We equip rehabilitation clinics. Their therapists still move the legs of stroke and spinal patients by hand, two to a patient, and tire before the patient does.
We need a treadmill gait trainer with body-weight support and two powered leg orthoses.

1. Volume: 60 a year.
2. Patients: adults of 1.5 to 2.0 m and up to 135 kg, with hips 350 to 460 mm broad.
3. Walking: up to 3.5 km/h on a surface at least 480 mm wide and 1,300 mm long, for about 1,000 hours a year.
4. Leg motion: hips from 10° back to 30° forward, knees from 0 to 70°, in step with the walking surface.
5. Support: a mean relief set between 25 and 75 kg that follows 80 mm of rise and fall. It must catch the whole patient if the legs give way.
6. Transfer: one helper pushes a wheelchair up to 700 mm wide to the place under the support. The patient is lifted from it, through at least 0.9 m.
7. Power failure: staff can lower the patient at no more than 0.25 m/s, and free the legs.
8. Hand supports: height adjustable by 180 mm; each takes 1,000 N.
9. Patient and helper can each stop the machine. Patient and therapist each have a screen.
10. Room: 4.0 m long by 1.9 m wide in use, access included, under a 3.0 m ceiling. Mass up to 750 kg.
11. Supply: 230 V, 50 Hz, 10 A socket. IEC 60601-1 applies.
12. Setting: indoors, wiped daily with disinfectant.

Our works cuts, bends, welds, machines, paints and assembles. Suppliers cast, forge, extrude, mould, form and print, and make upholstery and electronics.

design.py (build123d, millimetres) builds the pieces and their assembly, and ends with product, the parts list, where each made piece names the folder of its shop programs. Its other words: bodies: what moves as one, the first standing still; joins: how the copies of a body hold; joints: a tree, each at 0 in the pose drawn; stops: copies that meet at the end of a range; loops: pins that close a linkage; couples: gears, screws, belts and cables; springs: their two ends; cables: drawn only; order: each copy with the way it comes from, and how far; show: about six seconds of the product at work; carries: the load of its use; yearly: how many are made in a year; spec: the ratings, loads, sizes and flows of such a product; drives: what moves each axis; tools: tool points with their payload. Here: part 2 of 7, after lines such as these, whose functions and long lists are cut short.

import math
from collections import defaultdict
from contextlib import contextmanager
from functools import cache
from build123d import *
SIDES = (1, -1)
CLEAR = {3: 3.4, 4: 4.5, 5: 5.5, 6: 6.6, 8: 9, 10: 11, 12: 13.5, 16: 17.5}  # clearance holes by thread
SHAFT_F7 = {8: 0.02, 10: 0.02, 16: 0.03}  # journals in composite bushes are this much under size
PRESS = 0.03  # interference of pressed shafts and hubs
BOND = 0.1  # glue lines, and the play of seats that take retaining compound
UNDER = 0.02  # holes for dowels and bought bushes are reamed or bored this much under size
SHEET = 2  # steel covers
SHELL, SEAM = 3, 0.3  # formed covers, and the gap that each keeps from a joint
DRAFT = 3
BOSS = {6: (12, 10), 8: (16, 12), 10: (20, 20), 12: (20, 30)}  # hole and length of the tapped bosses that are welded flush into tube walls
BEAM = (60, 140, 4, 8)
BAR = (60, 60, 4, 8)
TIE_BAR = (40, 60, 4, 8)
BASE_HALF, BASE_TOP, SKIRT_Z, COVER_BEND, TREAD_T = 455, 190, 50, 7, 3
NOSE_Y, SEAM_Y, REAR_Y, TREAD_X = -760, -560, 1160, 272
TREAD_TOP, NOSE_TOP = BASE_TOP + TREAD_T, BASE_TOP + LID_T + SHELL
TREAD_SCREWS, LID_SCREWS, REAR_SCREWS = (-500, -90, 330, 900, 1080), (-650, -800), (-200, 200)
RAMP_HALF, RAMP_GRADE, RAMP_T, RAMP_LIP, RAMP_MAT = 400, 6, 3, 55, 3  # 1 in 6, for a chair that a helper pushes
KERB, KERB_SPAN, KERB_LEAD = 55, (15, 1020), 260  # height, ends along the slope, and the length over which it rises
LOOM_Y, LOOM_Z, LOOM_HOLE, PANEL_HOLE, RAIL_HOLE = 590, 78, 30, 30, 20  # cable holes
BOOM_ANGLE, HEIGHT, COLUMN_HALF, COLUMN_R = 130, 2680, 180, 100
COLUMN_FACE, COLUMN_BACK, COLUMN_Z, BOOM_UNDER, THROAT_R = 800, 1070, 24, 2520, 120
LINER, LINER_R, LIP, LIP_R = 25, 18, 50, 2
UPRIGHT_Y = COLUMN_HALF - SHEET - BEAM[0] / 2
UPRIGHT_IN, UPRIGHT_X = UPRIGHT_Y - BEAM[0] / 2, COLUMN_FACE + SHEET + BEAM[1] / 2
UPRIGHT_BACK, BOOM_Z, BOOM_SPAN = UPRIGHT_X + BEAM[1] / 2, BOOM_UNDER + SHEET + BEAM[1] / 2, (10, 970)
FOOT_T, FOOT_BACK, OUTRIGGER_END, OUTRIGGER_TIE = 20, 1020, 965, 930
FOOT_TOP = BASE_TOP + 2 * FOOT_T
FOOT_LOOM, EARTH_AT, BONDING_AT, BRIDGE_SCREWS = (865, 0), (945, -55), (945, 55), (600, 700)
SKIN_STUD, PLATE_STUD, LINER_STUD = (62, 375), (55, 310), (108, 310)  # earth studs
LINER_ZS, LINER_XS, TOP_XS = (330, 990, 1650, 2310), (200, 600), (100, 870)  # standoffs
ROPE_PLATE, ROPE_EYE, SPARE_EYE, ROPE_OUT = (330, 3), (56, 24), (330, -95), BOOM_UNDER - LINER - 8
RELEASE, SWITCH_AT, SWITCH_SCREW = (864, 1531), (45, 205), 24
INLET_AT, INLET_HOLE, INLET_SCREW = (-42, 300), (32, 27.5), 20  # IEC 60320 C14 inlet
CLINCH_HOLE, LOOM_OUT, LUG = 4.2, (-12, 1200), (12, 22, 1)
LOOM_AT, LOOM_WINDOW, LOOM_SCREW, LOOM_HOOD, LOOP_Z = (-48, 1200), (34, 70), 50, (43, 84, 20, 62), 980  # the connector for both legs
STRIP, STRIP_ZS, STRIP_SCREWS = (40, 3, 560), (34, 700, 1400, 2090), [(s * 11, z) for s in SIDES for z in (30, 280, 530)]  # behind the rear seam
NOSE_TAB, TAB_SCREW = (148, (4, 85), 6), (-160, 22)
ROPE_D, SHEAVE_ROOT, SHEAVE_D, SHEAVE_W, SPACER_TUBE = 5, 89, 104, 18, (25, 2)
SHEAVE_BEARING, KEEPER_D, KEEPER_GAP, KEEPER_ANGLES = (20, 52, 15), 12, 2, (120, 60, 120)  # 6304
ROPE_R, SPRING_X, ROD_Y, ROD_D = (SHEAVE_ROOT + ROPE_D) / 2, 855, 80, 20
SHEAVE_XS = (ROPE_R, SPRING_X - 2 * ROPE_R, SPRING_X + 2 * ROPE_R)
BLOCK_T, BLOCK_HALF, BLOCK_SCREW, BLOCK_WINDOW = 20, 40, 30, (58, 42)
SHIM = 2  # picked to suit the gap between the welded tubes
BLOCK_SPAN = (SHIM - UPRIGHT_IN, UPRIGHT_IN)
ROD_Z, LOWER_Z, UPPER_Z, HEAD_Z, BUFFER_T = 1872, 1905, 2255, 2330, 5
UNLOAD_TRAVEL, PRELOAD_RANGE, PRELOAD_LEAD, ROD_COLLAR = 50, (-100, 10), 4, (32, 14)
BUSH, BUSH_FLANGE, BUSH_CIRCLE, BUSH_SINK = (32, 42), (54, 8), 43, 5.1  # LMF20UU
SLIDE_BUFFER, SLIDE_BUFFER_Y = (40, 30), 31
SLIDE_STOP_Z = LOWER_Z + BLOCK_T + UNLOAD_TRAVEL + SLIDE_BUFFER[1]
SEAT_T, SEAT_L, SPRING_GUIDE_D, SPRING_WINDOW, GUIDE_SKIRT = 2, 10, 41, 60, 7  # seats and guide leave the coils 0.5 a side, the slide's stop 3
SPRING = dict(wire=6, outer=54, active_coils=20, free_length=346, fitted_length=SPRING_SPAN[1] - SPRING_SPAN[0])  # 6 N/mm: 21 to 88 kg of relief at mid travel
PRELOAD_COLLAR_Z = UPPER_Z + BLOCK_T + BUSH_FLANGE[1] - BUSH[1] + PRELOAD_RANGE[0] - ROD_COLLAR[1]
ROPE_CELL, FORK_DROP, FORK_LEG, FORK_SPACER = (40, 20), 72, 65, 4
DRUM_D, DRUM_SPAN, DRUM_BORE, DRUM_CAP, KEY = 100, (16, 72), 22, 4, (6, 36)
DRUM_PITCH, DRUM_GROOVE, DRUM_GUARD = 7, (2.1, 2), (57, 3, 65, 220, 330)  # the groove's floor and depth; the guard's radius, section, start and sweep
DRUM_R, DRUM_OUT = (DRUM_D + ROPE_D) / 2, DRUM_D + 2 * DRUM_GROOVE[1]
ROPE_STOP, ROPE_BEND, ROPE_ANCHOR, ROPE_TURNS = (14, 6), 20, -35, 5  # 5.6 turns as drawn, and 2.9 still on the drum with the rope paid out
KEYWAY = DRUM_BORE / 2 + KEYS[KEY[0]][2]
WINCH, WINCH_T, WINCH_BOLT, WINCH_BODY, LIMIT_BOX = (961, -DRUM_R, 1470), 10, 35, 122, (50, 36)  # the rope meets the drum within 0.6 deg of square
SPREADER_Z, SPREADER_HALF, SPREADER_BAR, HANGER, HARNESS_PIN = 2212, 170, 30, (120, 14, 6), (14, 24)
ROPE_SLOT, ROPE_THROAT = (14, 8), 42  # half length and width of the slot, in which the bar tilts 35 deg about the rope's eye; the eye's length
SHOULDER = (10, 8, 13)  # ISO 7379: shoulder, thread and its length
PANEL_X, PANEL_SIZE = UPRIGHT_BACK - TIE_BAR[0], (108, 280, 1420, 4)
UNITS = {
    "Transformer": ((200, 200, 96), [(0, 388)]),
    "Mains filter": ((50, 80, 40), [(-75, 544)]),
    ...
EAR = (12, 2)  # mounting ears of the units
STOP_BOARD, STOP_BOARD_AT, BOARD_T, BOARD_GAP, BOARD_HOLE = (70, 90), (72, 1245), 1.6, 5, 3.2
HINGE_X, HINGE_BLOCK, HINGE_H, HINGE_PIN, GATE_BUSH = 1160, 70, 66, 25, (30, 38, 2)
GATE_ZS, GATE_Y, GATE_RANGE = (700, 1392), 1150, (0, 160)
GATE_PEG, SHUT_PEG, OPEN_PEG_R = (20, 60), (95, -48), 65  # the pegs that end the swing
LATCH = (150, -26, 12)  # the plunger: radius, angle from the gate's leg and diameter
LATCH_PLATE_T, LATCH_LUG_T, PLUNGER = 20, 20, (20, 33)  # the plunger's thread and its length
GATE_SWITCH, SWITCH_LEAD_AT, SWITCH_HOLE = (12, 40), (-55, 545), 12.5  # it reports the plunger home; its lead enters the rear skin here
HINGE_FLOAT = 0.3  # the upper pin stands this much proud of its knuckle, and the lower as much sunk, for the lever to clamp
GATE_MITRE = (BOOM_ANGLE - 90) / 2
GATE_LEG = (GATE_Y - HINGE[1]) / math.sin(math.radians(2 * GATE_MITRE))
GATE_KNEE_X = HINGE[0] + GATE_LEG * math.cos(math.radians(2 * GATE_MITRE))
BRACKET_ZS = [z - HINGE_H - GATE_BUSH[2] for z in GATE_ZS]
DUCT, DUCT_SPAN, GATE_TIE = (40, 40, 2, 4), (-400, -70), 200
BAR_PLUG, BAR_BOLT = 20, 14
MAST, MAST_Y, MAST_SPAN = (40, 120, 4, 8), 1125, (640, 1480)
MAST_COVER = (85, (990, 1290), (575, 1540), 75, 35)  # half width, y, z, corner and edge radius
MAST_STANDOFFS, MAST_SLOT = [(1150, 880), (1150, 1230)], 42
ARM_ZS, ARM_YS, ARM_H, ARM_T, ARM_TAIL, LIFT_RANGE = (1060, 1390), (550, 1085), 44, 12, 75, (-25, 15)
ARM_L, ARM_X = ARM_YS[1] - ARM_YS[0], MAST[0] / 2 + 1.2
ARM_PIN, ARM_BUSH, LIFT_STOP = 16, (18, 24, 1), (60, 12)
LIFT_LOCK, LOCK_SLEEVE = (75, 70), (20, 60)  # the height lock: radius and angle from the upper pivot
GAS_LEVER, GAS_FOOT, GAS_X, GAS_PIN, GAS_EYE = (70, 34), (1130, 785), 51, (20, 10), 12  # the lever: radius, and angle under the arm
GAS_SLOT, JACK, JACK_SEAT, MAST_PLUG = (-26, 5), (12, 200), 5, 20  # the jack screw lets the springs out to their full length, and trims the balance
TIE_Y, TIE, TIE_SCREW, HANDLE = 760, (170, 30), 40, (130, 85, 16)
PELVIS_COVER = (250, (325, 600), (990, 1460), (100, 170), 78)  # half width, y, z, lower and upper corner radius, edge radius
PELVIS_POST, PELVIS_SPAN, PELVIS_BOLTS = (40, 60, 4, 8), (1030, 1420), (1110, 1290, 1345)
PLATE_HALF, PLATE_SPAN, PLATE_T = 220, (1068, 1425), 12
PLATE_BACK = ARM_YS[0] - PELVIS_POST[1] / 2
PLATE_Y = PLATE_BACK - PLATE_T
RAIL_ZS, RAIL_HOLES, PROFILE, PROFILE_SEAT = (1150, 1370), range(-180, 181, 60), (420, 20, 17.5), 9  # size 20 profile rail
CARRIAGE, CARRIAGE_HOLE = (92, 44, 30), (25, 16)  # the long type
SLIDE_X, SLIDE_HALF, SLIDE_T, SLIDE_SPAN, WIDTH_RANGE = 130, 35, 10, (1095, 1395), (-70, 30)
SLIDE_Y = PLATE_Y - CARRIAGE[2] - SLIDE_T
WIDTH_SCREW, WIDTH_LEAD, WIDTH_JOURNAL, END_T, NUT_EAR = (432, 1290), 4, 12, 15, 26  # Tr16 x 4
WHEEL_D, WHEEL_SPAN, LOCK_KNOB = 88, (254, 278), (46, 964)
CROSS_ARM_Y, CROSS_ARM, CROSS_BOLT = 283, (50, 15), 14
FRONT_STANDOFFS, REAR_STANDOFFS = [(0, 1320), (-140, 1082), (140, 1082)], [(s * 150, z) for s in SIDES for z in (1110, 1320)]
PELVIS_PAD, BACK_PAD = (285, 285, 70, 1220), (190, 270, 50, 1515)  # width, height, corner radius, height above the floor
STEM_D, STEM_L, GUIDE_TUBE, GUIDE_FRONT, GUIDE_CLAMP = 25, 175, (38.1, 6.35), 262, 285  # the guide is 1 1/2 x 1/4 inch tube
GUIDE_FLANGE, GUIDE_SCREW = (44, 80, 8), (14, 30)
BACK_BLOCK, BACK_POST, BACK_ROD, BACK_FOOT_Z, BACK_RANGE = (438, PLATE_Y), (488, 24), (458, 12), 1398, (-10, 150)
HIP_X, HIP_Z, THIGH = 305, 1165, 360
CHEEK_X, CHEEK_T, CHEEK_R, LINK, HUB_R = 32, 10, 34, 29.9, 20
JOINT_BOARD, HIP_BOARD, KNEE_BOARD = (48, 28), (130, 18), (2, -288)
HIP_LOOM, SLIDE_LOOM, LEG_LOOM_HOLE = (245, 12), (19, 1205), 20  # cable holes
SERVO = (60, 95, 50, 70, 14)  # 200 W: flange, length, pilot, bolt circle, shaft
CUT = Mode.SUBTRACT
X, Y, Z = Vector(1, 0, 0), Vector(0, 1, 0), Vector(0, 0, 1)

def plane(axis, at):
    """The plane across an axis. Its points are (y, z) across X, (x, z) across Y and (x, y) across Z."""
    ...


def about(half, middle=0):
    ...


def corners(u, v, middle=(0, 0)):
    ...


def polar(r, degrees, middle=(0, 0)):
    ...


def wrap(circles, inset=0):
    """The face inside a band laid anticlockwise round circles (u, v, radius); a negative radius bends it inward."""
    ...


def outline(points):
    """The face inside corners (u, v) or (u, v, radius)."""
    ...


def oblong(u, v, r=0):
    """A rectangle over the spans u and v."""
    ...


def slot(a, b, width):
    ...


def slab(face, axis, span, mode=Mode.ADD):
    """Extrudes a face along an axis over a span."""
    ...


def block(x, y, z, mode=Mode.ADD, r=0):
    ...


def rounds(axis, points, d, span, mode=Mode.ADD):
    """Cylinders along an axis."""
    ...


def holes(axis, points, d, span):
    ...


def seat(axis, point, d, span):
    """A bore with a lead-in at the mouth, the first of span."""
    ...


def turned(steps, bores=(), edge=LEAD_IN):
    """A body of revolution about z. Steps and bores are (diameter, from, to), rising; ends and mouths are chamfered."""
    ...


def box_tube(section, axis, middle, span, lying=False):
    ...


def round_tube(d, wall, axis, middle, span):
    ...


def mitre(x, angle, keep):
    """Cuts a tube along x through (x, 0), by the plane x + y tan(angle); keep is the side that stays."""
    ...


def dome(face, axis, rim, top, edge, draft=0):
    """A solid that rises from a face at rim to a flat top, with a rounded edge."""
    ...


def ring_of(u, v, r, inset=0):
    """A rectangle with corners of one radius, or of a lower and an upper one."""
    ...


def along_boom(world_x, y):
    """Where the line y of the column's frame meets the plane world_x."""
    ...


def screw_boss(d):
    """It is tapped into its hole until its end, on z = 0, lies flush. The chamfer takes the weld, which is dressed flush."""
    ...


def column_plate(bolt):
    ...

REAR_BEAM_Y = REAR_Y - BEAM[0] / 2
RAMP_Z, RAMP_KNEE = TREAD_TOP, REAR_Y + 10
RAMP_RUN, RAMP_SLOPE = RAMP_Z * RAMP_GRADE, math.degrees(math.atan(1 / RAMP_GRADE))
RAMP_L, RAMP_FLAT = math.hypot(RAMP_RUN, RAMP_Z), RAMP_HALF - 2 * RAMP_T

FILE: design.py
def make_ramp():
    """Along y from its knee, with its underside on z = 0. The lip lies on the base, and both edges are folded up as kerbs."""
    t, (start, end) = RAMP_T, KERB_SPAN
    lip = polar(RAMP_KNEE - REAR_Y + RAMP_LIP, 180 + RAMP_SLOPE)
    with BuildPart() as part:
        slab(outline([lip, (0, 0, t), (RAMP_L, 0), (RAMP_L, t), (-t * math.tan(math.radians(RAMP_SLOPE / 2)), t, 2 * t), polar(t, 90 + RAMP_SLOPE, lip)]),
                "X", about(RAMP_FLAT))
        for s in SIDES:
            slab(outline([(s * (RAMP_FLAT - 1), 0), (s * RAMP_HALF, 0, 2 * t), (s * RAMP_HALF, KERB), (s * (RAMP_HALF - t), KERB),
                    (s * (RAMP_HALF - t), t, t), (s * (RAMP_FLAT - 1), t)]), "Y", KERB_SPAN)
        side = outline([(start, 2 * t), (end, 2 * t), (end, KERB, 20), (start + KERB_LEAD, KERB), (start, 20)])
        slab(oblong(KERB_SPAN, (2 * t, KERB)) - side, "X", about(RAMP_HALF), CUT)
        with Locations(Rot(RAMP_SLOPE, 0, 0)), Locations(*[(x, REAR_BEAM_Y - RAMP_KNEE) for x in REAR_SCREWS]):
            Cylinder(CLEAR[6] / 2, 4 * t, mode=CUT)
    return part.part


def make_ramp_mat():
    with BuildPart() as part:
        block(about(RAMP_FLAT - 4), (5, RAMP_L - 20), (RAMP_T, RAMP_T + RAMP_MAT), r=10)
    return part.part


def make_ramp_rib():
    def under(y):
        return y, RAMP_Z - (y - RAMP_KNEE) / RAMP_GRADE

    front, rear = RAMP_KNEE + 10, RAMP_KNEE + RAMP_RUN - 45
    with BuildPart() as part:
        slab(outline([(front, 0), (rear, 0), under(rear), under(front)]), "X", about(RAMP_T / 2))
    return part.part


# ---------------------------------------------------------------- column frame


def make_foot_plate():
    with BuildPart() as part:
        add(column_plate(CLEAR[16]))
        holes("Z", [EARTH_AT, BONDING_AT], 6, (0, FOOT_T))
    return part.part


def upright(s):
    inner, outer = -s * BEAM[0] / 2, s * BEAM[0] / 2
    screws = [(SPRING_X + a * BLOCK_SCREW, z + BLOCK_T / 2) for a in SIDES for z in (ROD_Z, SLIDE_STOP_Z, HEAD_Z)]
    with BuildPart() as part:
        box_tube(BEAM, "Z", (UPRIGHT_X, 0), (FOOT_TOP, BOOM_UNDER + SHEET), lying=True)
        holes("Y", screws, CLEAR[8], (inner, 0))
        holes("Y", screws, 16, (outer, 0))  # for the driver
        holes("X", [(0, z) for z in LINER_ZS], 4, (COLUMN_FACE, UPRIGHT_X))
        if s > 0:
            holes("Y", [RELEASE], CLEAR[10], (inner, outer))
    return part.part


def make_front_upright():
    return upright(1)


def make_rear_upright():
    return upright(-1)


def make_boom_tube():
    with BuildPart() as part:
        box_tube(BEAM, "X", (0, 0), BOOM_SPAN)
        holes("Y", [(x, 0) for x in SHEAVE_XS], CLEAR[10], (-BEAM[0], 0))
        holes("Y", [(x, 0) for x in SHEAVE_XS], 18, (BEAM[0], 0))  # for the driver
        holes("Z", [(x, 0) for x in LINER_XS + TOP_XS], 4, about(BEAM[1]))
    return part.part


TIE_SCREWS = corners(85, 15)


def make_column_tie():
    with BuildPart() as part:
        box_tube(TIE_BAR, "Y", (0, 0), about(UPRIGHT_IN))
        holes("X", TIE_SCREWS, 4, (-BAR[0], 0))
        y, z = unit_screws("Drive supply")[-1]
        holes("X", [(y, z - BRACKET_ZS[0])], 6, (-BAR[0], 0))  # room for this screw's tip
    return part.part


def make_hinge_bracket():
    with BuildPart() as part:
        box_tube(BAR, "X", (0, 0), (UPRIGHT_BACK, HINGE_X - HINGE_BLOCK / 2))
    return part.part


def make_hinge_block():
    """Both are reamed in line after welding."""
    with BuildPart() as part:
        block(about(HINGE_BLOCK / 2), about(HINGE_BLOCK / 2), about(HINGE_H / 2))
        holes("Z", [(0, 0)], HINGE_PIN - 1, about(HINGE_H / 2))
    return part.part


def make_latch_plate():
    """About the hinge, with x along the shut gate's leg. The peg shuts against its edge; its hole takes the plunger."""
    (x, y), root, end = SHUT_PEG, HINGE_BLOCK / 2, LATCH[0] + 8
    edge, hole = y - GATE_PEG[0] / 2, polar(*LATCH[:2])
    with BuildPart() as part:
        slab(outline([(root, -86), (end, -86, 15), (end, -45, 15), (x + 25, -45, 4), (x + 17, edge, 4), (x - 25, edge, 4), (root + 15, root, 8), (root, root)]),
                "Z", (-LATCH_PLATE_T, 0))
        holes("Z", [hole], LATCH[2] + 0.5, (-LATCH[2], 0))
        holes("Z", [hole], GATE_SWITCH[0], (-LATCH_PLATE_T, 0))
    return part.part


def hinge_pin(proud):
    top = HINGE_H + GATE_BUSH[2] + proud
    with BuildPart() as part:
        turned([(HINGE_PIN - 1 + PRESS, -HINGE_H + 6, 0), (HINGE_PIN - 0.05, 0, top)])
        holes("Z", [(0, 0)], 10, (top, top - 26))
    return part.part


def make_hinge_pin():
    return hinge_pin(-HINGE_FLOAT)


def make_upper_hinge_pin():
    return hinge_pin(HINGE_FLOAT)


def make_winch_plate():
    """It sits astride the edge of the upper hinge bracket."""
    x, y, z = WINCH
    span, half, low = (x, x + WINCH_T), BAR[0] / 2, BRACKET_ZS[1]
    with BuildPart() as part:
        slab(outline([(-half, low), (-half, low + half), (half, low + half), (half, z + 65, 25), (y - 65, z + 65, 25), (y - 65, low + 60, 25), (-half - 25, low)]),
                "X", span)
        holes("X", [(y, z)], 60.3, span)
        holes("X", corners(WINCH_BOLT, WINCH_BOLT, (y, z)), CLEAR[8], span)
    return part.part


def make_drum_guard():
    """It stands so close round the rope that no turn can leave its groove."""
    r, t, width, _, sweep_ = DRUM_GUARD
    with BuildPart() as part:
        revolve(Plane.XZ * oblong((r, r + t), about(width / 2)), Axis.Z, sweep_)
    return part.part


def make_rope_keeper():
    with BuildPart() as part:
        rounds("Y", [(0, 0)], KEEPER_D, about(UPRIGHT_IN))
    return part.part


# ---------------------------------------------------------------- column covers


def skin_plan(inset):
    return wrap([(0, 0, COLUMN_HALF), (COLUMN_BACK - COLUMN_R, COLUMN_R - COLUMN_HALF, COLUMN_R),
            (COLUMN_BACK - COLUMN_R, COLUMN_HALF - COLUMN_R, COLUMN_R)], inset)


THROAT = (COLUMN_FACE - THROAT_R, BOOM_UNDER - THROAT_R)
LIP_SPANS = ((FOOT_TOP + 20, THROAT[1] - 10), (110, THROAT[0] - 10))  # up the column and along the boom
RELIEF = 3
VENTS = [((24, 74), (z, z + 5)) for start in (405, 720, 1500, 1650, 1800) for z in range(start, start + 120, 12)]  # in by the transformer, out over the drives


def skin():
    """Half of the column's and the boom's skin, with a lip along each for the standoffs."""
    wall = (COLUMN_HALF - SHEET, COLUMN_HALF)
    with BuildPart() as part:
        slab(skin_plan(0), "Z", (COLUMN_Z, HEIGHT - SHEET))
        slab(skin_plan(SHEET), "Z", (COLUMN_Z, HEIGHT - SHEET), CUT)
        split(bisect_by=plane("Y", 0), keep=Keep.BOTTOM)
        slab(outline([(-200, 0), (COLUMN_FACE, 0), (COLUMN_FACE, BOOM_UNDER, THROAT_R), (-200, BOOM_UNDER)]), "Y", (-1, 200), CUT)
        (z0, z1), (x0, x1), zone = *LIP_SPANS, SHEET + LIP_R
        block((COLUMN_FACE, COLUMN_FACE + zone), wall, (z0, z1), CUT)
        block((x0, x1), wall, (BOOM_UNDER, BOOM_UNDER + zone), CUT)
        for z, x in (((z0 - RELIEF, z0), (x0 - RELIEF, x0)), ((z1, z1 + RELIEF), (x1, x1 + RELIEF))):
            block((COLUMN_FACE, COLUMN_FACE + zone + SHEET), wall, z, CUT)
            block(x, wall, (BOOM_UNDER, BOOM_UNDER + zone + SHEET), CUT)
        lip = [(0, COLUMN_HALF - LIP), (SHEET, COLUMN_HALF - LIP), (SHEET, wall[0], LIP_R), (zone + 1, wall[0]), (zone + 1, wall[1]), (0, wall[1], zone)]
        slab(outline([(COLUMN_FACE + u, v, *r) for u, v, *r in lip]), "Z", (z0, z1))
        slab(outline([(v, BOOM_UNDER + u, *r) for u, v, *r in lip]), "X", (x0, x1))
        holes("X", [(UPRIGHT_Y, z) for z in LINER_ZS], CLEAR[4], (COLUMN_FACE, COLUMN_FACE + SHEET))
        holes("Z", [(x, UPRIGHT_Y) for x in LINER_XS], CLEAR[4], (BOOM_UNDER, BOOM_UNDER + SHEET))
        back = (COLUMN_BACK - SHEET, COLUMN_BACK)
        for z in BRACKET_ZS:
            block(back, about(BAR[0] / 2 + 2), about(BAR[1] / 2 + 2, z), CUT)
        holes("X", [(y, start + z) for start in STRIP_ZS for y, z in STRIP_SCREWS if y > 0], CLEAR[4], back)
        holes("X", [SKIN_STUD], 6, back)
        for y, z in VENTS:
            block(back, y, z, CUT)
    return part.part


def panel_screws(middle, reach):
    return [(middle[0], middle[1] + s * reach) for s in SIDES]


def make_front_skin():
    with BuildPart() as part:
        add(skin())
        holes("Y", [RELEASE], 12, (COLUMN_HALF - SHEET, COLUMN_HALF))
        holes("X", [SWITCH_AT], 22.5, (COLUMN_BACK - SHEET, COLUMN_BACK))
        holes("X", panel_screws(SWITCH_AT, SWITCH_SCREW), CLINCH_HOLE, (COLUMN_BACK - SHEET, COLUMN_BACK))
    return part.part


def make_rear_skin():
    back = (COLUMN_BACK - SHEET, COLUMN_BACK)
    with BuildPart() as part:
        add(skin().mirror(Plane.XZ))
        block((COLUMN_FACE - 1, along_boom(-BASE_HALF, -COLUMN_HALF) + 6), (-COLUMN_HALF, SHEET - COLUMN_HALF), (0, TREAD_TOP + 1), CUT)
        block(back, about(INLET_HOLE[0] / 2, INLET_AT[0]), about(INLET_HOLE[1] / 2, INLET_AT[1]), CUT)
        block(back, about(LOOM_WINDOW[0] / 2, LOOM_AT[0]), about(LOOM_WINDOW[1] / 2, LOOM_AT[1]), CUT)
        holes("X", panel_screws(INLET_AT, INLET_SCREW) + panel_screws(LOOM_AT, LOOM_SCREW), CLINCH_HOLE, back)
        holes("X", [SWITCH_LEAD_AT], SWITCH_HOLE, back)
    return part.part


def make_seam_strip():
    w, t, length = STRIP
    with BuildPart() as part:
        block((-t, 0), about(w / 2), (0, length))
        holes("X", STRIP_SCREWS, 4, (-t, 0))
    return part.part


def make_nose_tab():
    inner, ys, t = NOSE_TAB
    with BuildPart() as part:
        slab(oblong((-COLUMN_HALF, -inner), ys), "Z", about(t / 2))
        rounds("Z", [(0, 0)], 2 * (COLUMN_HALF - SHEET), about(t / 2), Mode.INTERSECT)
        holes("Z", [TAB_SCREW], 4, about(t / 2))
    return part.part


TOP_SCREWS, TAB_SCREWS = [(x, s * UPRIGHT_Y) for s in SIDES for x in TOP_XS], [(TAB_SCREW[0], s * TAB_SCREW[1]) for s in SIDES]


def make_column_top():
    with BuildPart() as part:
        slab(skin_plan(0), "Z", (HEIGHT - SHEET, HEIGHT))
        holes("Z", TOP_SCREWS + TAB_SCREWS, CLEAR[4], (HEIGHT - SHEET, HEIGHT))
    return part.part


def liner_section(inset, rim=0):
    """Across the liner: u runs from the seam into the throat, v across the column."""
    half, deep, r = COLUMN_HALF - inset, LINER - inset, LINER_R - inset
    return outline([(-rim, -half), (deep, -half, r), (deep, half, r), (-rim, half)])


LINER_SPAN = (TREAD_TOP + 1, THROAT[1] - 0.5)


def column_liner_form(inset, below=0, past=0):
    base = Plane((COLUMN_FACE, 0, LINER_SPAN[0] - past), x_dir=-X, z_dir=-Z) * liner_section(inset, below)
    return Solid.extrude(base, Z * (LINER_SPAN[1] - LINER_SPAN[0] + 2 * past))


def make_column_liner():
    """Earthed steel, like the skins: with them it encloses the mains gear, and stands 25 off the nearest terminal."""
    with BuildPart() as part:
        add(column_liner_form(0))
        add(column_liner_form(SHEET), mode=CUT)
        holes("X", [LINER_STUD], 6, (COLUMN_FACE - LINER, COLUMN_FACE))
        holes("X", [(s * UPRIGHT_Y, z) for s in SIDES for z in LINER_ZS], CLEAR[4], (COLUMN_FACE - LINER, COLUMN_FACE))
    return part.part


def boom_liner_form(inset, below=0):
    plan = slot((0, 0), (THROAT[0] + 40, 0), 2 * (COLUMN_HALF - inset + below * math.tan(math.radians(DRAFT))))
    return dome(plan, "Z", BOOM_UNDER + below, BOOM_UNDER - LINER + inset, LINER_R - inset, DRAFT)


def make_boom_liner():
    under = (BOOM_UNDER - LINER, BOOM_UNDER - LINER + SHELL)
    with BuildPart() as part:
        add(boom_liner_form(0))
        add(boom_liner_form(SHELL), mode=CUT)
        split(bisect_by=plane("X", THROAT[0] - SEAM), keep=Keep.BOTTOM)
        split(bisect_by=plane("Z", BOOM_UNDER - SEAM), keep=Keep.BOTTOM)
        holes("Z", [(x, s * UPRIGHT_Y) for x in LINER_XS for s in SIDES], CLEAR[4], under)
        holes("Z", [(0, 0), SPARE_EYE], ROPE_EYE[1], under)
    return part.part


def make_throat_liner():
    start, bend = Plane((COLUMN_FACE, 0, THROAT[1]), x_dir=-X, z_dir=-Z), Axis((THROAT[0], 0, THROAT[1]), -Y)
    inner = BOOM_UNDER - LINER + SHELL
    with BuildPart() as part:
        revolve(start * liner_section(0), bend, 90)
        revolve(start * liner_section(SHELL), bend, 90, mode=CUT)
        block(about(25, THROAT[0]), about(140), (inner, inner + SHELL))  # tongue, glued into the boom liner
        block((THROAT[0], THROAT[0] + 25), about(140), (inner - SHELL + 0.5, inner))
    return part.part


def make_rope_plate():
    with BuildPart() as part:
        rounds("Z", [(0, 0)], ROPE_PLATE[0], (-ROPE_PLATE[1], 0))
        holes("Z", [(0, 0)], ROPE_EYE[1], (-ROPE_PLATE[1], 0))
    return part.part


def make_rope_eye():
    with BuildPart() as part:
        turned([(ROPE_EYE[0], -4, 0), (ROPE_EYE[1] - 0.2, 0, 9)], [(14, -4, 9)], 1)
    return part.part


# ---------------------------------------------------------------- weight support

SHEAVE_HUB = SHEAVE_BEARING[2] / 2


def make_sheave():
    half, groove = SHEAVE_W / 2, ROPE_D / 2 + 0.3
    with BuildPart() as part:
        turned([(SHEAVE_D, -half, half)], [(SHEAVE_BEARING[1] - 5, -half, -SHEAVE_HUB), (SHEAVE_BEARING[1] + BOND / 2, -SHEAVE_HUB, half)])
        revolve(Plane.XZ * slot((SHEAVE_ROOT / 2 + groove, 0), (SHEAVE_D, 0), 2 * groove), Axis.Z, mode=CUT)
    return part.part


def make_sheave_axle():
    rear, front = BLOCK_SPAN
    with BuildPart() as part:
        turned([(25, rear, -SHEAVE_HUB), (SHEAVE_BEARING[0], -SHEAVE_HUB, front)])
        holes("Z", [(0, 0)], 10, (rear, rear + 24))
        holes("Z", [(0, 0)], 10, (front - 24, front))
    return part.part


def make_sheave_spacer():
    with BuildPart() as part:
        round_tube(*SPACER_TUBE, "Z", (0, 0), (SHEAVE_HUB, UPRIGHT_IN))
    return part.part


RODS, BLOCK_SCREWS = [(0, s * ROD_Y) for s in SIDES], [(a * BLOCK_SCREW, BLOCK_T / 2) for a in SIDES]


def cross_block(plan=None, rods=True):
    """It is bolted between the uprights, against the front one."""
    with BuildPart() as part:
        slab(plan or oblong(about(BLOCK_HALF), BLOCK_SPAN), "Z", (0, BLOCK_T))
        for s, end in zip(SIDES, BLOCK_SPAN):
            holes("Y", BLOCK_SCREWS, 8, (end, end + s * 20))
        if rods:
            holes("Z", RODS, ROD_D, (0, BLOCK_T))
            holes("X", [(y, BLOCK_T / 2) for _, y in RODS], 6, (-BLOCK_HALF, 0))
    return part.part


def make_rod_block():
    """One piece holds both rods; it goes round the moving sheave."""
    (rear, front), (x, y), half = BLOCK_SPAN, BLOCK_WINDOW, BLOCK_HALF
    return cross_block(outline([(-half, rear), (half, rear), (x + 20, -y - 20, 15), (x + 20, y + 20, 15), (half, front), (-half, front), (-half, y), (x, y, 10),
            (x, -y, 10), (-half, -y)]))


SLIDE_BUFFERS = [(0, s * SLIDE_BUFFER_Y) for s in SIDES]


def make_slide_stop():
    """The springs pass through it. Its buffers are to catch a patient whose legs give way, but are too weak for a fall from the top of the travel."""
    with BuildPart() as part:
        add(cross_block(rods=False))
        holes("Z", RODS, SPRING_WINDOW, (0, BLOCK_T))
        holes("Z", SLIDE_BUFFERS, 8, (0, BLOCK_T))
    return part.part


def make_block_shim():
    with BuildPart() as part:
        slab(oblong(about(BLOCK_HALF), (0, BLOCK_T)), "Y", (0, SHIM))
        holes("Y", BLOCK_SCREWS, CLEAR[8], (0, SHIM))
    return part.part


SPRING_MOTOR_BOLT = SERVO[3] / math.sqrt(8)


def make_head_block():
    with BuildPart() as part:
        add(cross_block())
        holes("Z", [(0, 0)], 25, (0, BLOCK_T))
        holes("Z", corners(SPRING_MOTOR_BOLT, SPRING_MOTOR_BOLT), 5, (0, BLOCK_T))
    return part.part


def nut_screws(circle, middle=(0, 0)):
    return [polar(circle / 2, a, middle) for a in (45, 135, 225, 315)]


BUSH_SCREWS = [p for rod in RODS for p in nut_screws(BUSH_CIRCLE, rod)]


def spring_plate():
    """The bushes slide into their H7 seats, and are screwed on by their flanges."""
    with BuildPart() as part:
        block(about(BLOCK_HALF), about(UPRIGHT_IN - 4), (0, BLOCK_T), r=10)
        for rod in RODS:
            seat("Z", rod, BUSH[0] + UNDER, (BLOCK_T, 0))
        holes("Z", BUSH_SCREWS, 5, (0, BLOCK_T))
    return part.part


def make_pulley_plate():
    with BuildPart() as part:
        add(spring_plate())
        holes("Z", [(0, 0)], 10, (0, BLOCK_T))
    return part.part


SPRING_NUT = (28, 48, 10, 38)  # 16 x 4: body, flange, its thickness, bolt circle


def make_preload_plate():
    with BuildPart() as part:
        add(spring_plate())
        seat("Z", (0, 0), SPRING_NUT[0] + 0.1, (BLOCK_T, 0))
        holes("Z", nut_screws(SPRING_NUT[3]), 5, (0, BLOCK_T))
    return part.part


def make_unloading_spring():
    with BuildPart() as part:
        round_tube(SPRING["outer"], SPRING["wire"], "Z", (0, 0), (0, SPRING["fitted_length"]))
    return part.part


def make_spring_seat():
    """It sits on a linear bush, and centres the spring's end."""
    with BuildPart() as part:
        turned([(SPRING["outer"], 0, SEAT_T), (SPRING_GUIDE_D, SEAT_T, SEAT_L)], [(BUSH[0] + 0.2, 0, SEAT_L)])
    return part.part


def make_spring_guide():
    """It stands on the rod between two collars and fills the spring, whose longest unguided part is then under 3 coil diameters."""
    length, recess = PRELOAD_COLLAR_Z - SLIDE_STOP_Z, GUIDE_SKIRT + ROD_COLLAR[1]
    with BuildPart() as part:
        turned([(SPRING_GUIDE_D, 0, length)], [(ROD_COLLAR[0] + 1, 0, recess), (ROD_D + 0.2, recess, length)])
        taper = [(SPRING_GUIDE_D / 2 - 2, 0), (SPRING_GUIDE_D / 2, 0), (SPRING_GUIDE_D / 2, 6)]  # a lead-in for the coils at each end
        for rim in (taper, [(r, length - z) for r, z in taper[::-1]]):
            revolve(Plane.XZ * outline(rim), Axis.Z, mode=CUT)
    return part.part


FORK_GAP = oblong(about(SHEAVE_HUB + FORK_SPACER), (-FORK_LEG - 20, SHEAVE_D / 2 + 4), 7)
FORK_KEEPER = (0, -SHEAVE_D / 2 - KEEPER_GAP - 3)  # a screw that keeps a slack rope in the groove


def make_sheave_fork():
    with BuildPart() as part:
        block(about(20), about(20), (-FORK_LEG, FORK_DROP))
        slab(FORK_GAP, "X", about(20), CUT)
        holes("Y", [(0, 0)], SHEAVE_BEARING[0] - 2 * UNDER, about(20))
        holes("Y", [FORK_KEEPER], CLEAR[6], (0, 20))
        holes("Y", [FORK_KEEPER], 6, (-20, 0))
        holes("Z", [(0, 0)], 10, (FORK_DROP, SHEAVE_D / 2))
    return part.part


def make_fork_pin():
    with BuildPart() as part:
        turned([(SHEAVE_BEARING[0], -20, 20)])
    return part.part


def make_fork_spacer():
    with BuildPart() as part:
        turned([(25, 0, FORK_SPACER)], [(SHEAVE_BEARING[0] + 0.2, 0, FORK_SPACER)], 0.3)
    return part.part


ANCHOR_Z, BEND_AT = DRUM_SPAN[1] - ROPE_STOP[0] / 2, polar(DRUM_R - ROPE_BEND, ROPE_ANCHOR)
ANCHOR_Y = BEND_AT[1] - ROPE_BEND
ROPE_POCKET = [(x, ANCHOR_Y) for x in (10, -6)]
ROPE_STOP_X = ROPE_POCKET[0][0] + math.sqrt((ROPE_STOP[0] + 1) ** 2 - ROPE_STOP[0] ** 2) / 2  # where the stop's edge meets the pocket's round end
GROOVE_Z = ANCHOR_Z + DRUM_PITCH * ROPE_ANCHOR / 360  # where the last turn passes the drum's x axis


def drum_barrel():
    with BuildPart() as part:
        turned([(DRUM_OUT, *DRUM_SPAN)], [(DRUM_BORE, *DRUM_SPAN)])
    return part.part


def make_drum():
    """A left-hand groove leads the rope to a pocket under the cap, where its plain tail is knotted behind a ring. The dead turns leave the knot 370 N of the patient's 1325."""
    (floor, depth), root, end = DRUM_GROOVE, DRUM_D / 2, DRUM_SPAN[1]
    flank = [(root, floor / 2), (root + depth + 0.2, floor / 2 + depth + 0.2)]
    with BuildPart() as turn:
        sweep(Plane.XZ * outline([(r, -z) for r, z in flank] + flank[::-1]), Edge.make_helix(DRUM_PITCH, DRUM_PITCH, root, lefthand=True), is_frenet=True)
    with BuildPart() as part:
        add(drum_barrel())
        for k in range(math.floor((DRUM_SPAN[0] - GROOVE_Z) / DRUM_PITCH - 0.5), 2):
            add(Pos(0, 0, GROOVE_Z + k * DRUM_PITCH) * turn.part, mode=CUT)
        block((0, KEYWAY), about(KEY[0] / 2), DRUM_SPAN, CUT)
        with BuildSketch() as lead, Locations(BEND_AT):
            SlotArc(Edge.make_circle(ROPE_BEND, start_angle=-90, end_angle=ROPE_ANCHOR), ROPE_D + 1)
        for way in (lead.face(), slot((BEND_AT[0], ANCHOR_Y), ROPE_POCKET[0], ROPE_D + 1)):
            slab(way, "Z", (ANCHOR_Z - ROPE_D / 2 - 0.5, end), CUT)
        slab(slot(*ROPE_POCKET, ROPE_STOP[0] + 1), "Z", (end - ROPE_STOP[0], end), CUT)
    return part.part


def make_drum_cap():
    return make_ring(CLEAR[8], DRUM_OUT, DRUM_CAP)


ROPE_SLOT_ENDS, HANGER_SCREWS = [(s * ROPE_SLOT[0], 0) for s in SIDES], [(s * 8, 0) for s in SIDES]


def make_spreader_bar():
    half = SPREADER_BAR / 2
    with BuildPart() as part:
        block(about(SPREADER_HALF), about(half), about(half))
        slab(slot(*ROPE_SLOT_ENDS, ROPE_SLOT[1]), "Z", about(half), CUT)
        holes("Y", [(0, 0)], SHOULDER[0] + 0.1, about(half))
        for s in SIDES:
            holes("X", HANGER_SCREWS, 6, (s * SPREADER_HALF, s * (SPREADER_HALF - 24)))
    return part.part


HANGER_PINS = [(s * y, z) for s in SIDES for y, z in ((HANGER[0], -HANGER[1]), (HANGER[0] - 35, -HANGER[1] / 2))]


def make_hanger():
    """Two of them, with the pins bolted between, make closed eyes for the harness's snap hooks."""
    reach, drop, t = HANGER
    tips = [(s * reach, -drop) for s in SIDES]
    with BuildPart() as part:
        slab(wrap([(*tips[1], 14), (0, -216, -200), (*tips[0], 14), (0, -183, 200)]), "X", (0, t))
        holes("X", HANGER_PINS, CLEAR[8], (0, t))
        holes("X", HANGER_SCREWS, CLEAR[6], (0, t))
    return part.part


def make_hanger_block():
    half, span = SPREADER_BAR / 2, (0, HARNESS_PIN[1])
    with BuildPart() as part:
        block(span, about(half), about(half))
        holes("X", HANGER_SCREWS, CLEAR[6], span)
    return part.part


# ---------------------------------------------------------------- electrical plate and boards


def unit_ears(name):
    """Across and up from a unit's middle."""
    width, height, _ = UNITS[name][0]
    return corners(width / 2 - EAR[0], height / 2 - EAR[0]) if name == "Transformer" else [(0, s * (height + EAR[0]) / 2) for s in SIDES]


def unit_screws(name):
    return [(y + u, z + v) for y, z in UNITS[name][1] for u, v in unit_ears(name)]


STOP_BOARD_HOLES = corners(STOP_BOARD[0] / 2 - 5, STOP_BOARD[1] / 2 - 5)
STOP_SOCKETS = [(x, y) for y in (32, -32) for x in (-15, 0, 15)]  # supply, two contactors; computer, two buttons
JOINT_SOCKET = (8, 10)
JOINT_BOARD_HOLES = [(s * (JOINT_BOARD[0] / 2 - 4.5), 0) for s in SIDES]
PANEL_SCREWS = [(y, z + v) for y, v in TIE_SCREWS for z in BRACKET_ZS]


def make_electrical_plate():
    half, low, high, t = PANEL_SIZE
    span = (PANEL_X - t, PANEL_X)
    with BuildPart() as part:
        slab(oblong(about(half), (low, high), 6), "X", span)
        holes("X", PANEL_SCREWS, CLEAR[4], span)
        holes("X", [PLATE_STUD], 6, span)
        holes("X", [p for name in UNITS for p in unit_screws(name)], 4, span)
        holes("X", [(STOP_BOARD_AT[0] + u, STOP_BOARD_AT[1] + v) for u, v in STOP_BOARD_HOLES], 3, span)
        holes("X", [LOOM_OUT], PANEL_HOLE, span)
    return part.part


def board(size, screws):
    with BuildPart() as part:
        block(about(size[0] / 2), about(size[1] / 2), (0, BOARD_T))
        holes("Z", screws, BOARD_HOLE, (0, BOARD_T))
    return part.part


def make_stop_board():
    return board(STOP_BOARD, STOP_BOARD_HOLES)


def make_joint_board():
    return board(JOINT_BOARD, JOINT_BOARD_HOLES)


# ---------------------------------------------------------------- gate

GATE_BODY = HINGE_BLOCK / 2


def make_knuckle():
    """Both are bored in line after welding."""
    with BuildPart() as part:
        block(about(GATE_BODY), about(GATE_BODY), about(HINGE_H / 2))
        seat("Z", (0, 0), GATE_BUSH[0] - 2 * UNDER, (-HINGE_H / 2, HINGE_H / 2))
    return part.part


LATCH_Z = BRACKET_ZS[0] + HINGE_H / 2  # the latch plate's top
LUG_TOP = LATCH_Z + 1 + PLUNGER[1]


LUG_SPAN = (LUG_TOP - LATCH_LUG_T, LUG_TOP)
OPEN_PEG = polar(OPEN_PEG_R, 180 + math.degrees(math.acos((BAR[0] + GATE_PEG[0]) / 2 / OPEN_PEG_R)) - GATE_RANGE[1])


def make_latch_lug():
    side = -BAR[0] / 2
    with BuildPart() as part:
        slab(outline([(GATE_BODY + 3, side), (GATE_BODY + 3, -60, 8), (LATCH[0] + 5, -92, 15), (LATCH[0] + 5, side)]), "Z", LUG_SPAN)
        holes("Z", [SHUT_PEG], GATE_PEG[0] - UNDER, LUG_SPAN)
        holes("Z", [polar(*LATCH[:2])], PLUNGER[0], LUG_SPAN)
    return part.part


def make_stop_lug():
    """Its peg meets the hinge bracket when the gate is open."""
    x, y = OPEN_PEG
    with BuildPart() as part:
        slab(outline([(-GATE_BODY + 15, GATE_BODY), (GATE_BODY, GATE_BODY), (x + 24, y + 21, 15), (x - 18, y + 21, 15)]), "Z", LUG_SPAN)
        holes("Z", [OPEN_PEG], GATE_PEG[0] - UNDER, LUG_SPAN)
    return part.part

def make_gate_leg():
    with BuildPart() as part:
        box_tube(BAR, "X", (0, 0), (GATE_BODY, GATE_LEG + BAR[0]))
        mitre(GATE_LEG, GATE_MITRE, -1)
    return part.part


def make_gate_bar():
    with BuildPart() as part:
        box_tube(BAR, "X", (0, 0), (GATE_KNEE_X - BAR[0], -MAST[0] / 2))
        mitre(GATE_KNEE_X, -GATE_MITRE, 1)
    return part.part


BAR_BOLTS = [(0, s * BAR_BOLT) for s in SIDES]
MAST_BOLTS = [(GATE_Y + y, z + v) for z in GATE_ZS for y, v in BAR_BOLTS]


def make_bar_plug():
    half = BAR[0] / 2 - BAR[2]
    with BuildPart() as part:
        slab(oblong(about(half), about(half), 5), "X", (-BAR_PLUG, 0))
        holes("X", BAR_BOLTS, 10, (-BAR_PLUG, 0))
    return part.part


def make_gate_tie():
    with BuildPart() as part:
        box_tube(DUCT, "Z", (0, 0), (GATE_ZS[0] + BAR[1] / 2, GATE_ZS[1] - BAR[1] / 2))
    return part.part


DUCT_Z = GATE_ZS[1] - BAR[1] / 2 - DUCT[1] / 2


def make_cable_duct():
    with BuildPart() as part:
        box_tube(DUCT, "X", (GATE_Y, DUCT_Z), DUCT_SPAN)
    return part.part


def lift_stops():
    """The pins that the lower arms' tails meet at each end of the lift."""
    reach, pin = LIFT_STOP
    turned_by = lambda angle, off: Vector(reach, off).rotate(Axis.Z, -angle)
    return [(ARM_YS[1] + p.X, ARM_ZS[0] + p.Y) for p in (turned_by(LIFT_RANGE[0], (ARM_H + pin) / 2), turned_by(LIFT_RANGE[1], -(ARM_H + pin) / 2))]


LOCK_AT, GAS_HEAD = polar(*LIFT_LOCK, (ARM_YS[1], ARM_ZS[1])), polar(GAS_LEVER[0], 180 + GAS_LEVER[1])
GAS_SLOT_ENDS, GAS_SLOT_W = [(GAS_FOOT[0], GAS_FOOT[1] + v) for v in GAS_SLOT], GAS_PIN[0] + 0.2


def make_mast():
    across = about(MAST[0] / 2)
    with BuildPart() as part:
        box_tube(MAST, "Z", (0, MAST_Y), MAST_SPAN)
        holes("X", [(ARM_YS[1], z) for z in ARM_ZS], ARM_PIN, across)
        slab(slot(*GAS_SLOT_ENDS, GAS_SLOT_W), "X", across, CUT)
        holes("X", [LOCK_AT], BOSS[10][0], (0, MAST[0]))
        holes("X", lift_stops(), LIFT_STOP[1] - UNDER, across)
        holes("X", MAST_STANDOFFS, 4, across)
        holes("X", MAST_BOLTS, CLEAR[10], (-MAST[0], 0))
        holes("X", MAST_BOLTS, 18, (MAST[0], 0))  # for the driver
    return part.part


def make_mast_plug():
    w, h, wall, _ = MAST
    with BuildPart() as part:
        block(about(w / 2 - wall), about(h / 2 - wall, MAST_Y), (0, MAST_PLUG), r=5)
        holes("Z", [(0, GAS_FOOT[0])], JACK[0], (0, MAST_PLUG))
    return part.part


def make_lock_boss():
    return screw_boss(10)


def mast_form(inset, below=0):
    half, ys, zs, corner, edge = MAST_COVER
    return dome(ring_of(ys, zs, corner, inset - below * math.tan(math.radians(DRAFT))), "X", -below, half - inset, edge - inset, DRAFT)


MAST_OPENINGS = [  # y, z and depth: for the arms, which leave 25 for a finger at both ends of the lift, and for the jack screw's head
    ((MAST_COVER[1][0] - 10, MAST_Y - 10), (ARM_ZS[1] - 105, MAST_COVER[2][1] + 10), MAST_SLOT),
    ((MAST_COVER[1][0] - 10, MAST_COVER[1][0] + 20), (ARM_ZS[0] - 100, ARM_ZS[0] + 75), MAST_SLOT),
    (about(11, GAS_FOOT[0]), (MAST_COVER[2][0] - 10, MAST_COVER[2][0] + 20), 11),
]
GATE_WINDOWS = [(about(BAR[0] / 2 + 3, GATE_Y), about(BAR[1] / 2 + 3, GATE_ZS[0])),
        (about(BAR[0] / 2 + 3, GATE_Y), (DUCT_Z - DUCT[1] / 2 - 3, GATE_ZS[1] + BAR[1] / 2 + 3))]


def mast_cover():
    with BuildPart() as part:
        add(mast_form(0))
        add(mast_form(SHELL), mode=CUT)
        split(bisect_by=plane("X", SEAM))
        for y, z, depth in MAST_OPENINGS:
            block((0, depth), y, z, CUT)
        holes("X", MAST_STANDOFFS, CLEAR[4], (0, MAST_COVER[0]))
    return part.part


def make_left_mast_cover():
    with BuildPart() as part:
        add(mast_cover())
        holes("X", [LOCK_AT], LOCK_SLEEVE[0] + 4, (MAST_SLOT, MAST_COVER[0]))
    return part.part


def make_right_mast_cover():
    with BuildPart() as part:
        add(mast_cover().mirror(Plane.YZ))
        for y, z in GATE_WINDOWS:
            slab(oblong(y, z, 6), "X", (-MAST_COVER[0], 0), CUT)
    return part.part


# ---------------------------------------------------------------- parallelogram


def arm(*lobes):
    span = about(ARM_T / 2)
    with BuildPart() as part:
        for face in (slot((-ARM_L, 0), (0, 0), ARM_H), *lobes):
            slab(face, "X", span)
        holes("X", [(-ARM_L, 0), (0, 0)], ARM_BUSH[0], span)
        holes("X", [(TIE_Y - ARM_YS[1] + s * TIE_SCREW, 0) for s in SIDES], CLEAR[8], span)
    return part.part


def make_upper_arm():
    return arm()


def make_lock_arm():
    """The left upper arm. Its sector is clamped to the mast to hold the hips' height."""
    (r, angle), rim = LIFT_LOCK, 19
    start, end = angle + LIFT_RANGE[0] - 2, angle + LIFT_RANGE[1] + 2
    with BuildSketch() as arc:
        SlotArc(Edge.make_circle(r, start_angle=start, end_angle=end), CLEAR[10])
    with BuildPart() as part:
        add(arm(wrap([(0, 0, ARM_H / 2), (*polar(r, start), rim), (*polar(r, (start + end) / 2), rim), (*polar(r, end), rim)])))
        slab(arc.face(), "X", about(ARM_T), CUT)
    return part.part


def make_lower_arm():
    """The lever's angle makes up for the gas springs' rising force: they match the carrier's weight within 3% over the whole lift."""
    with BuildPart() as part:
        add(arm(slot((0, 0), (ARM_TAIL, 0), ARM_H), wrap([(0, 0, ARM_H / 2), (-ARM_TAIL, 0, ARM_H / 2 - 2), (*GAS_HEAD, ARM_H / 2)])))
        holes("X", [GAS_HEAD], GAS_PIN[0], about(ARM_T))
    return part.part


def make_arm_tie():
    with BuildPart() as part:
        block(about(ARM_X), about(TIE[0] / 2), about(TIE[1] / 2))
        holes("X", [(s * TIE_SCREW, 0) for s in SIDES], 8, about(ARM_X))
        holes("Z", [(0, s * HANDLE[0] / 2) for s in SIDES], CLEAR[8], about(TIE[1] / 2))
    return part.part


ARM_PIN_HALF, GAS_PIN_HALF = ARM_X + ARM_T + 0.3, GAS_X + GAS_EYE / 2 + 0.5


def make_arm_pin():
    journal, hub = ARM_PIN - SHAFT_F7[ARM_PIN], MAST[0] / 2
    with BuildPart() as part:
        turned([(journal, -ARM_PIN_HALF, -hub), (ARM_PIN + PRESS, -hub, hub), (journal, hub, ARM_PIN_HALF)])
        for s in SIDES:
            holes("Z", [(0, 0)], 8, (s * ARM_PIN_HALF, s * (ARM_PIN_HALF - 20)))
    return part.part


def gas_pin(d):
    shoulder, journal = GAS_X - GAS_EYE / 2, GAS_PIN[1] - SHAFT_F7[GAS_PIN[1]]
    with BuildPart() as part:
        turned([(journal, -GAS_PIN_HALF, -shoulder), (d, -shoulder, shoulder), (journal, shoulder, GAS_PIN_HALF)])
        for s in SIDES:
            holes("Z", [(0, 0)], 6, (s * GAS_PIN_HALF, s * (GAS_PIN_HALF - 16)))
    return part.part


def make_gas_spring_pin():
    return gas_pin(GAS_PIN[0] + PRESS)


def make_gas_foot_pin():
    """It slides in the mast's slots, and stands on the jack screw."""
    with BuildPart() as part:
        add(gas_pin(GAS_PIN[0]))
        holes("X", [(0, 0)], JACK[0] + 0.5, (GAS_PIN[0] / 2 - JACK_SEAT, GAS_PIN[0]))
    return part.part


# ---------------------------------------------------------------- pelvis unit


def make_pelvis_post():
    with BuildPart() as part:
        box_tube(PELVIS_POST, "Z", (0, ARM_YS[0]), PELVIS_SPAN)
        holes("X", [(ARM_YS[0], z) for z in ARM_ZS], ARM_PIN, about(PELVIS_POST[0]))
        holes("Y", [(0, z) for z in PELVIS_BOLTS], CLEAR[10], (PLATE_BACK, ARM_YS[0]))
        holes("Y", [(0, z) for z in PELVIS_BOLTS], 18, (ARM_YS[0], PLATE_BACK + PELVIS_POST[1]))  # for the driver
    return part.part


END_SCREWS, BACK_FOOT_SCREWS = [(PLATE_Y + PLATE_T / 2, WIDTH_SCREW[1] + s * 22) for s in SIDES], [(s * 32, BACK_FOOT_Z + 14) for s in SIDES]
PLATE_CORNERS = (15, 110)


def make_pelvis_plate():
    span = (PLATE_Y, PLATE_BACK)
    with BuildPart() as part:
        slab(ring_of(about(PLATE_HALF), PLATE_SPAN, PLATE_CORNERS), "Y", span)
        holes("Y", [(0, z) for z in PELVIS_BOLTS], 10, span)
        holes("Y", [(x, z) for x in RAIL_HOLES for z in RAIL_ZS], 5, span)
        holes("Y", corners(*GUIDE_SCREW, (0, PELVIS_PAD[3])) + [(x, z) for x, z in FRONT_STANDOFFS + REAR_STANDOFFS], 5, span)
        holes("Y", BACK_FOOT_SCREWS, 6, span)
        for s in SIDES:
            slab(oblong((s * 50, s * 190), (1180, 1270), 15), "Y", span, CUT)
            holes("X", END_SCREWS, 6, (s * PLATE_HALF, s * (PLATE_HALF - 18)))
    return part.part


def make_end_plate():
    y, z = WIDTH_SCREW
    with BuildPart() as part:
        slab(outline([(y - 22, z - 35, 10), (PLATE_BACK, z - 35), (PLATE_BACK, z + 35), (y - 22, z + 35, 10)]), "X", about(END_T / 2))
        holes("X", [WIDTH_SCREW], WIDTH_JOURNAL + 0.05, about(END_T))
        holes("X", END_SCREWS, CLEAR[6], about(END_T))
        holes("Z", [(0, y)], 8, (z - 35, z))
    return part.part


CARRIAGE_SCREWS = [p for z in RAIL_ZS for p in corners(*CARRIAGE_HOLE, (0, z))]


def make_slide_plate():
    span = (SLIDE_Y, SLIDE_Y + SLIDE_T)
    with BuildPart() as part:
        slab(oblong(about(SLIDE_HALF), SLIDE_SPAN, 5), "Y", span)
        slab(oblong(about(SLIDE_X + WIDTH_RANGE[0]), about(15, WIDTH_SCREW[1]), 5), "Y", span)  # meets the other slide, or the end plate
        holes("Y", CARRIAGE_SCREWS, CLEAR[5], span)
        holes("Y", [(0, WIDTH_SCREW[1] + s * NUT_EAR) for s in SIDES], 6, span)
        holes("Y", [(s * SLIDE_LOOM[0], SLIDE_LOOM[1]) for s in SIDES], LEG_LOOM_HOLE, span)
    return part.part


TONGUE_SPAN = (SLIDE_SPAN[0], SLIDE_SPAN[0] + CROSS_ARM[1])
CROSS_SPAN = (TONGUE_SPAN[1], TONGUE_SPAN[1] + CROSS_ARM[1])


def make_slide_tongue():
    with BuildPart() as part:
        block(about(CROSS_ARM[0] / 2), (CROSS_ARM_Y - CROSS_ARM[0] / 2, SLIDE_Y), TONGUE_SPAN)
        holes("Z", corners(CROSS_BOLT, CROSS_BOLT, (0, CROSS_ARM_Y)), 8, TONGUE_SPAN)
    return part.part


def make_slide_gusset():
    low = TONGUE_SPAN[1]
    with BuildPart() as part:
        slab(outline([(SLIDE_Y, low), (SLIDE_Y, low + 125), (SLIDE_Y - 12, low + 125), (SLIDE_Y - 115, low + 12), (SLIDE_Y - 115, low)]), "X", about(4))
    return part.part


CROSS_REACH, HIP_BLOCK_BOLTS = HIP_X - SLIDE_X, corners(18, 11)


def make_cross_arm():
    with BuildPart() as part:
        block((-CROSS_ARM[0] / 2, CROSS_REACH + CHEEK_X), about(CROSS_ARM[0] / 2), about(CROSS_ARM[1] / 2))
        holes("Z", corners(CROSS_BOLT, CROSS_BOLT) + [(CROSS_REACH + x, y) for x, y in HIP_BLOCK_BOLTS], CLEAR[8], about(CROSS_ARM[1]))
    return part.part


def make_handwheel():
    a, b = WHEEL_SPAN
    with BuildPart() as part:
        turned([(36, a - 16, a), (WHEEL_D, a, b - 8), (WHEEL_D - 26, b - 8, b)], [(WIDTH_JOURNAL, a - 16, b)], 1)
        holes("X", [(0, a - 8)], 6, (0, 18))
    return part.part


def pelvis_form(way, inset, below=0):
    """The front (way = -1) or rear half of the pelvis housing; they part on the width screw."""
    half, ys, zs, corner, edge = PELVIS_COVER
    plan = ring_of(about(half), zs, corner, inset - below * math.tan(math.radians(DRAFT)))
    return dome(plan, "Y", WIDTH_SCREW[0] - way * below, ys[way > 0] - way * inset, edge - inset, DRAFT)


LOCK_X = PLATE_HALF + END_T / 2
TONGUE_SLOT = (about(SLIDE_X + WIDTH_RANGE[1] + CROSS_ARM[0] / 2 + 8), (TONGUE_SPAN[0] - 4, TONGUE_SPAN[1] + 32))
ARM_SLOT = (about(MAST_SLOT + 16), (ARM_ZS[0] - 55, ARM_ZS[1] + 55))
RIM_NOTCHES = [((s * (PELVIS_COVER[0] - 20), s * (PELVIS_COVER[0] + 15)), about(20, WIDTH_SCREW[1]), 20) for s in SIDES]  # x, z, depth
RIM_NOTCHES += [(about(7, LOCK_X), (PELVIS_COVER[2][0] - 10, PELVIS_COVER[2][0] + 75), 7)]
POST_NOTCH = (about(16), about(16, PELVIS_COVER[2][1]), BACK_POST[0] + 16 - WIDTH_SCREW[0])


def pelvis_half(way, notches):
    with BuildPart() as part:
        add(pelvis_form(way, 0))
        add(pelvis_form(way, SHELL), mode=CUT)
        split(bisect_by=Plane((0, WIDTH_SCREW[0] + way * SEAM, 0), z_dir=way * Y))
        for x, z, depth in notches:
            block(x, (WIDTH_SCREW[0], WIDTH_SCREW[0] + way * depth), z, CUT)
    return part.part


def make_pelvis_front_cover():
    front = (PELVIS_COVER[1][0], PELVIS_COVER[1][0] + 40)
    with BuildPart() as part:
        add(pelvis_half(-1, RIM_NOTCHES))
        slab(oblong(*TONGUE_SLOT, 6), "Y", front, CUT)
        holes("Y", [(0, PELVIS_PAD[3])], GUIDE_TUBE[0] + 3, front)
        holes("Y", FRONT_STANDOFFS, CLEAR[5], front)
    return part.part


def make_pelvis_rear_cover():
    rear = (WIDTH_SCREW[0], PELVIS_COVER[1][1])
    with BuildPart() as part:
        add(pelvis_half(1, RIM_NOTCHES + [POST_NOTCH]))
        slab(oblong(*ARM_SLOT, 10), "Y", rear, CUT)
        holes("Y", REAR_STANDOFFS, CLEAR[5], rear)
    return part.part


def guide_tube(rear):
    with BuildPart() as part:
        round_tube(*GUIDE_TUBE, "Y", (0, 0), (GUIDE_FRONT, rear - GUIDE_FLANGE[2]))
        holes("Z", [(0, GUIDE_CLAMP)], 6, about(GUIDE_TUBE[0]))
    return part.part


def make_pelvis_guide():
    return guide_tube(PLATE_Y)


def make_back_guide():
    return guide_tube(BACK_BLOCK[0])


def make_guide_flange():
    w, h, t = GUIDE_FLANGE
    with BuildPart() as part:
        slab(oblong(about(w / 2), about(h / 2), 5), "Y", (-t, 0))
        holes("Y", corners(*GUIDE_SCREW), CLEAR[5], (-t, 0))
    return part.part


STEM_SLOT = (6.2, 4)  # width and depth
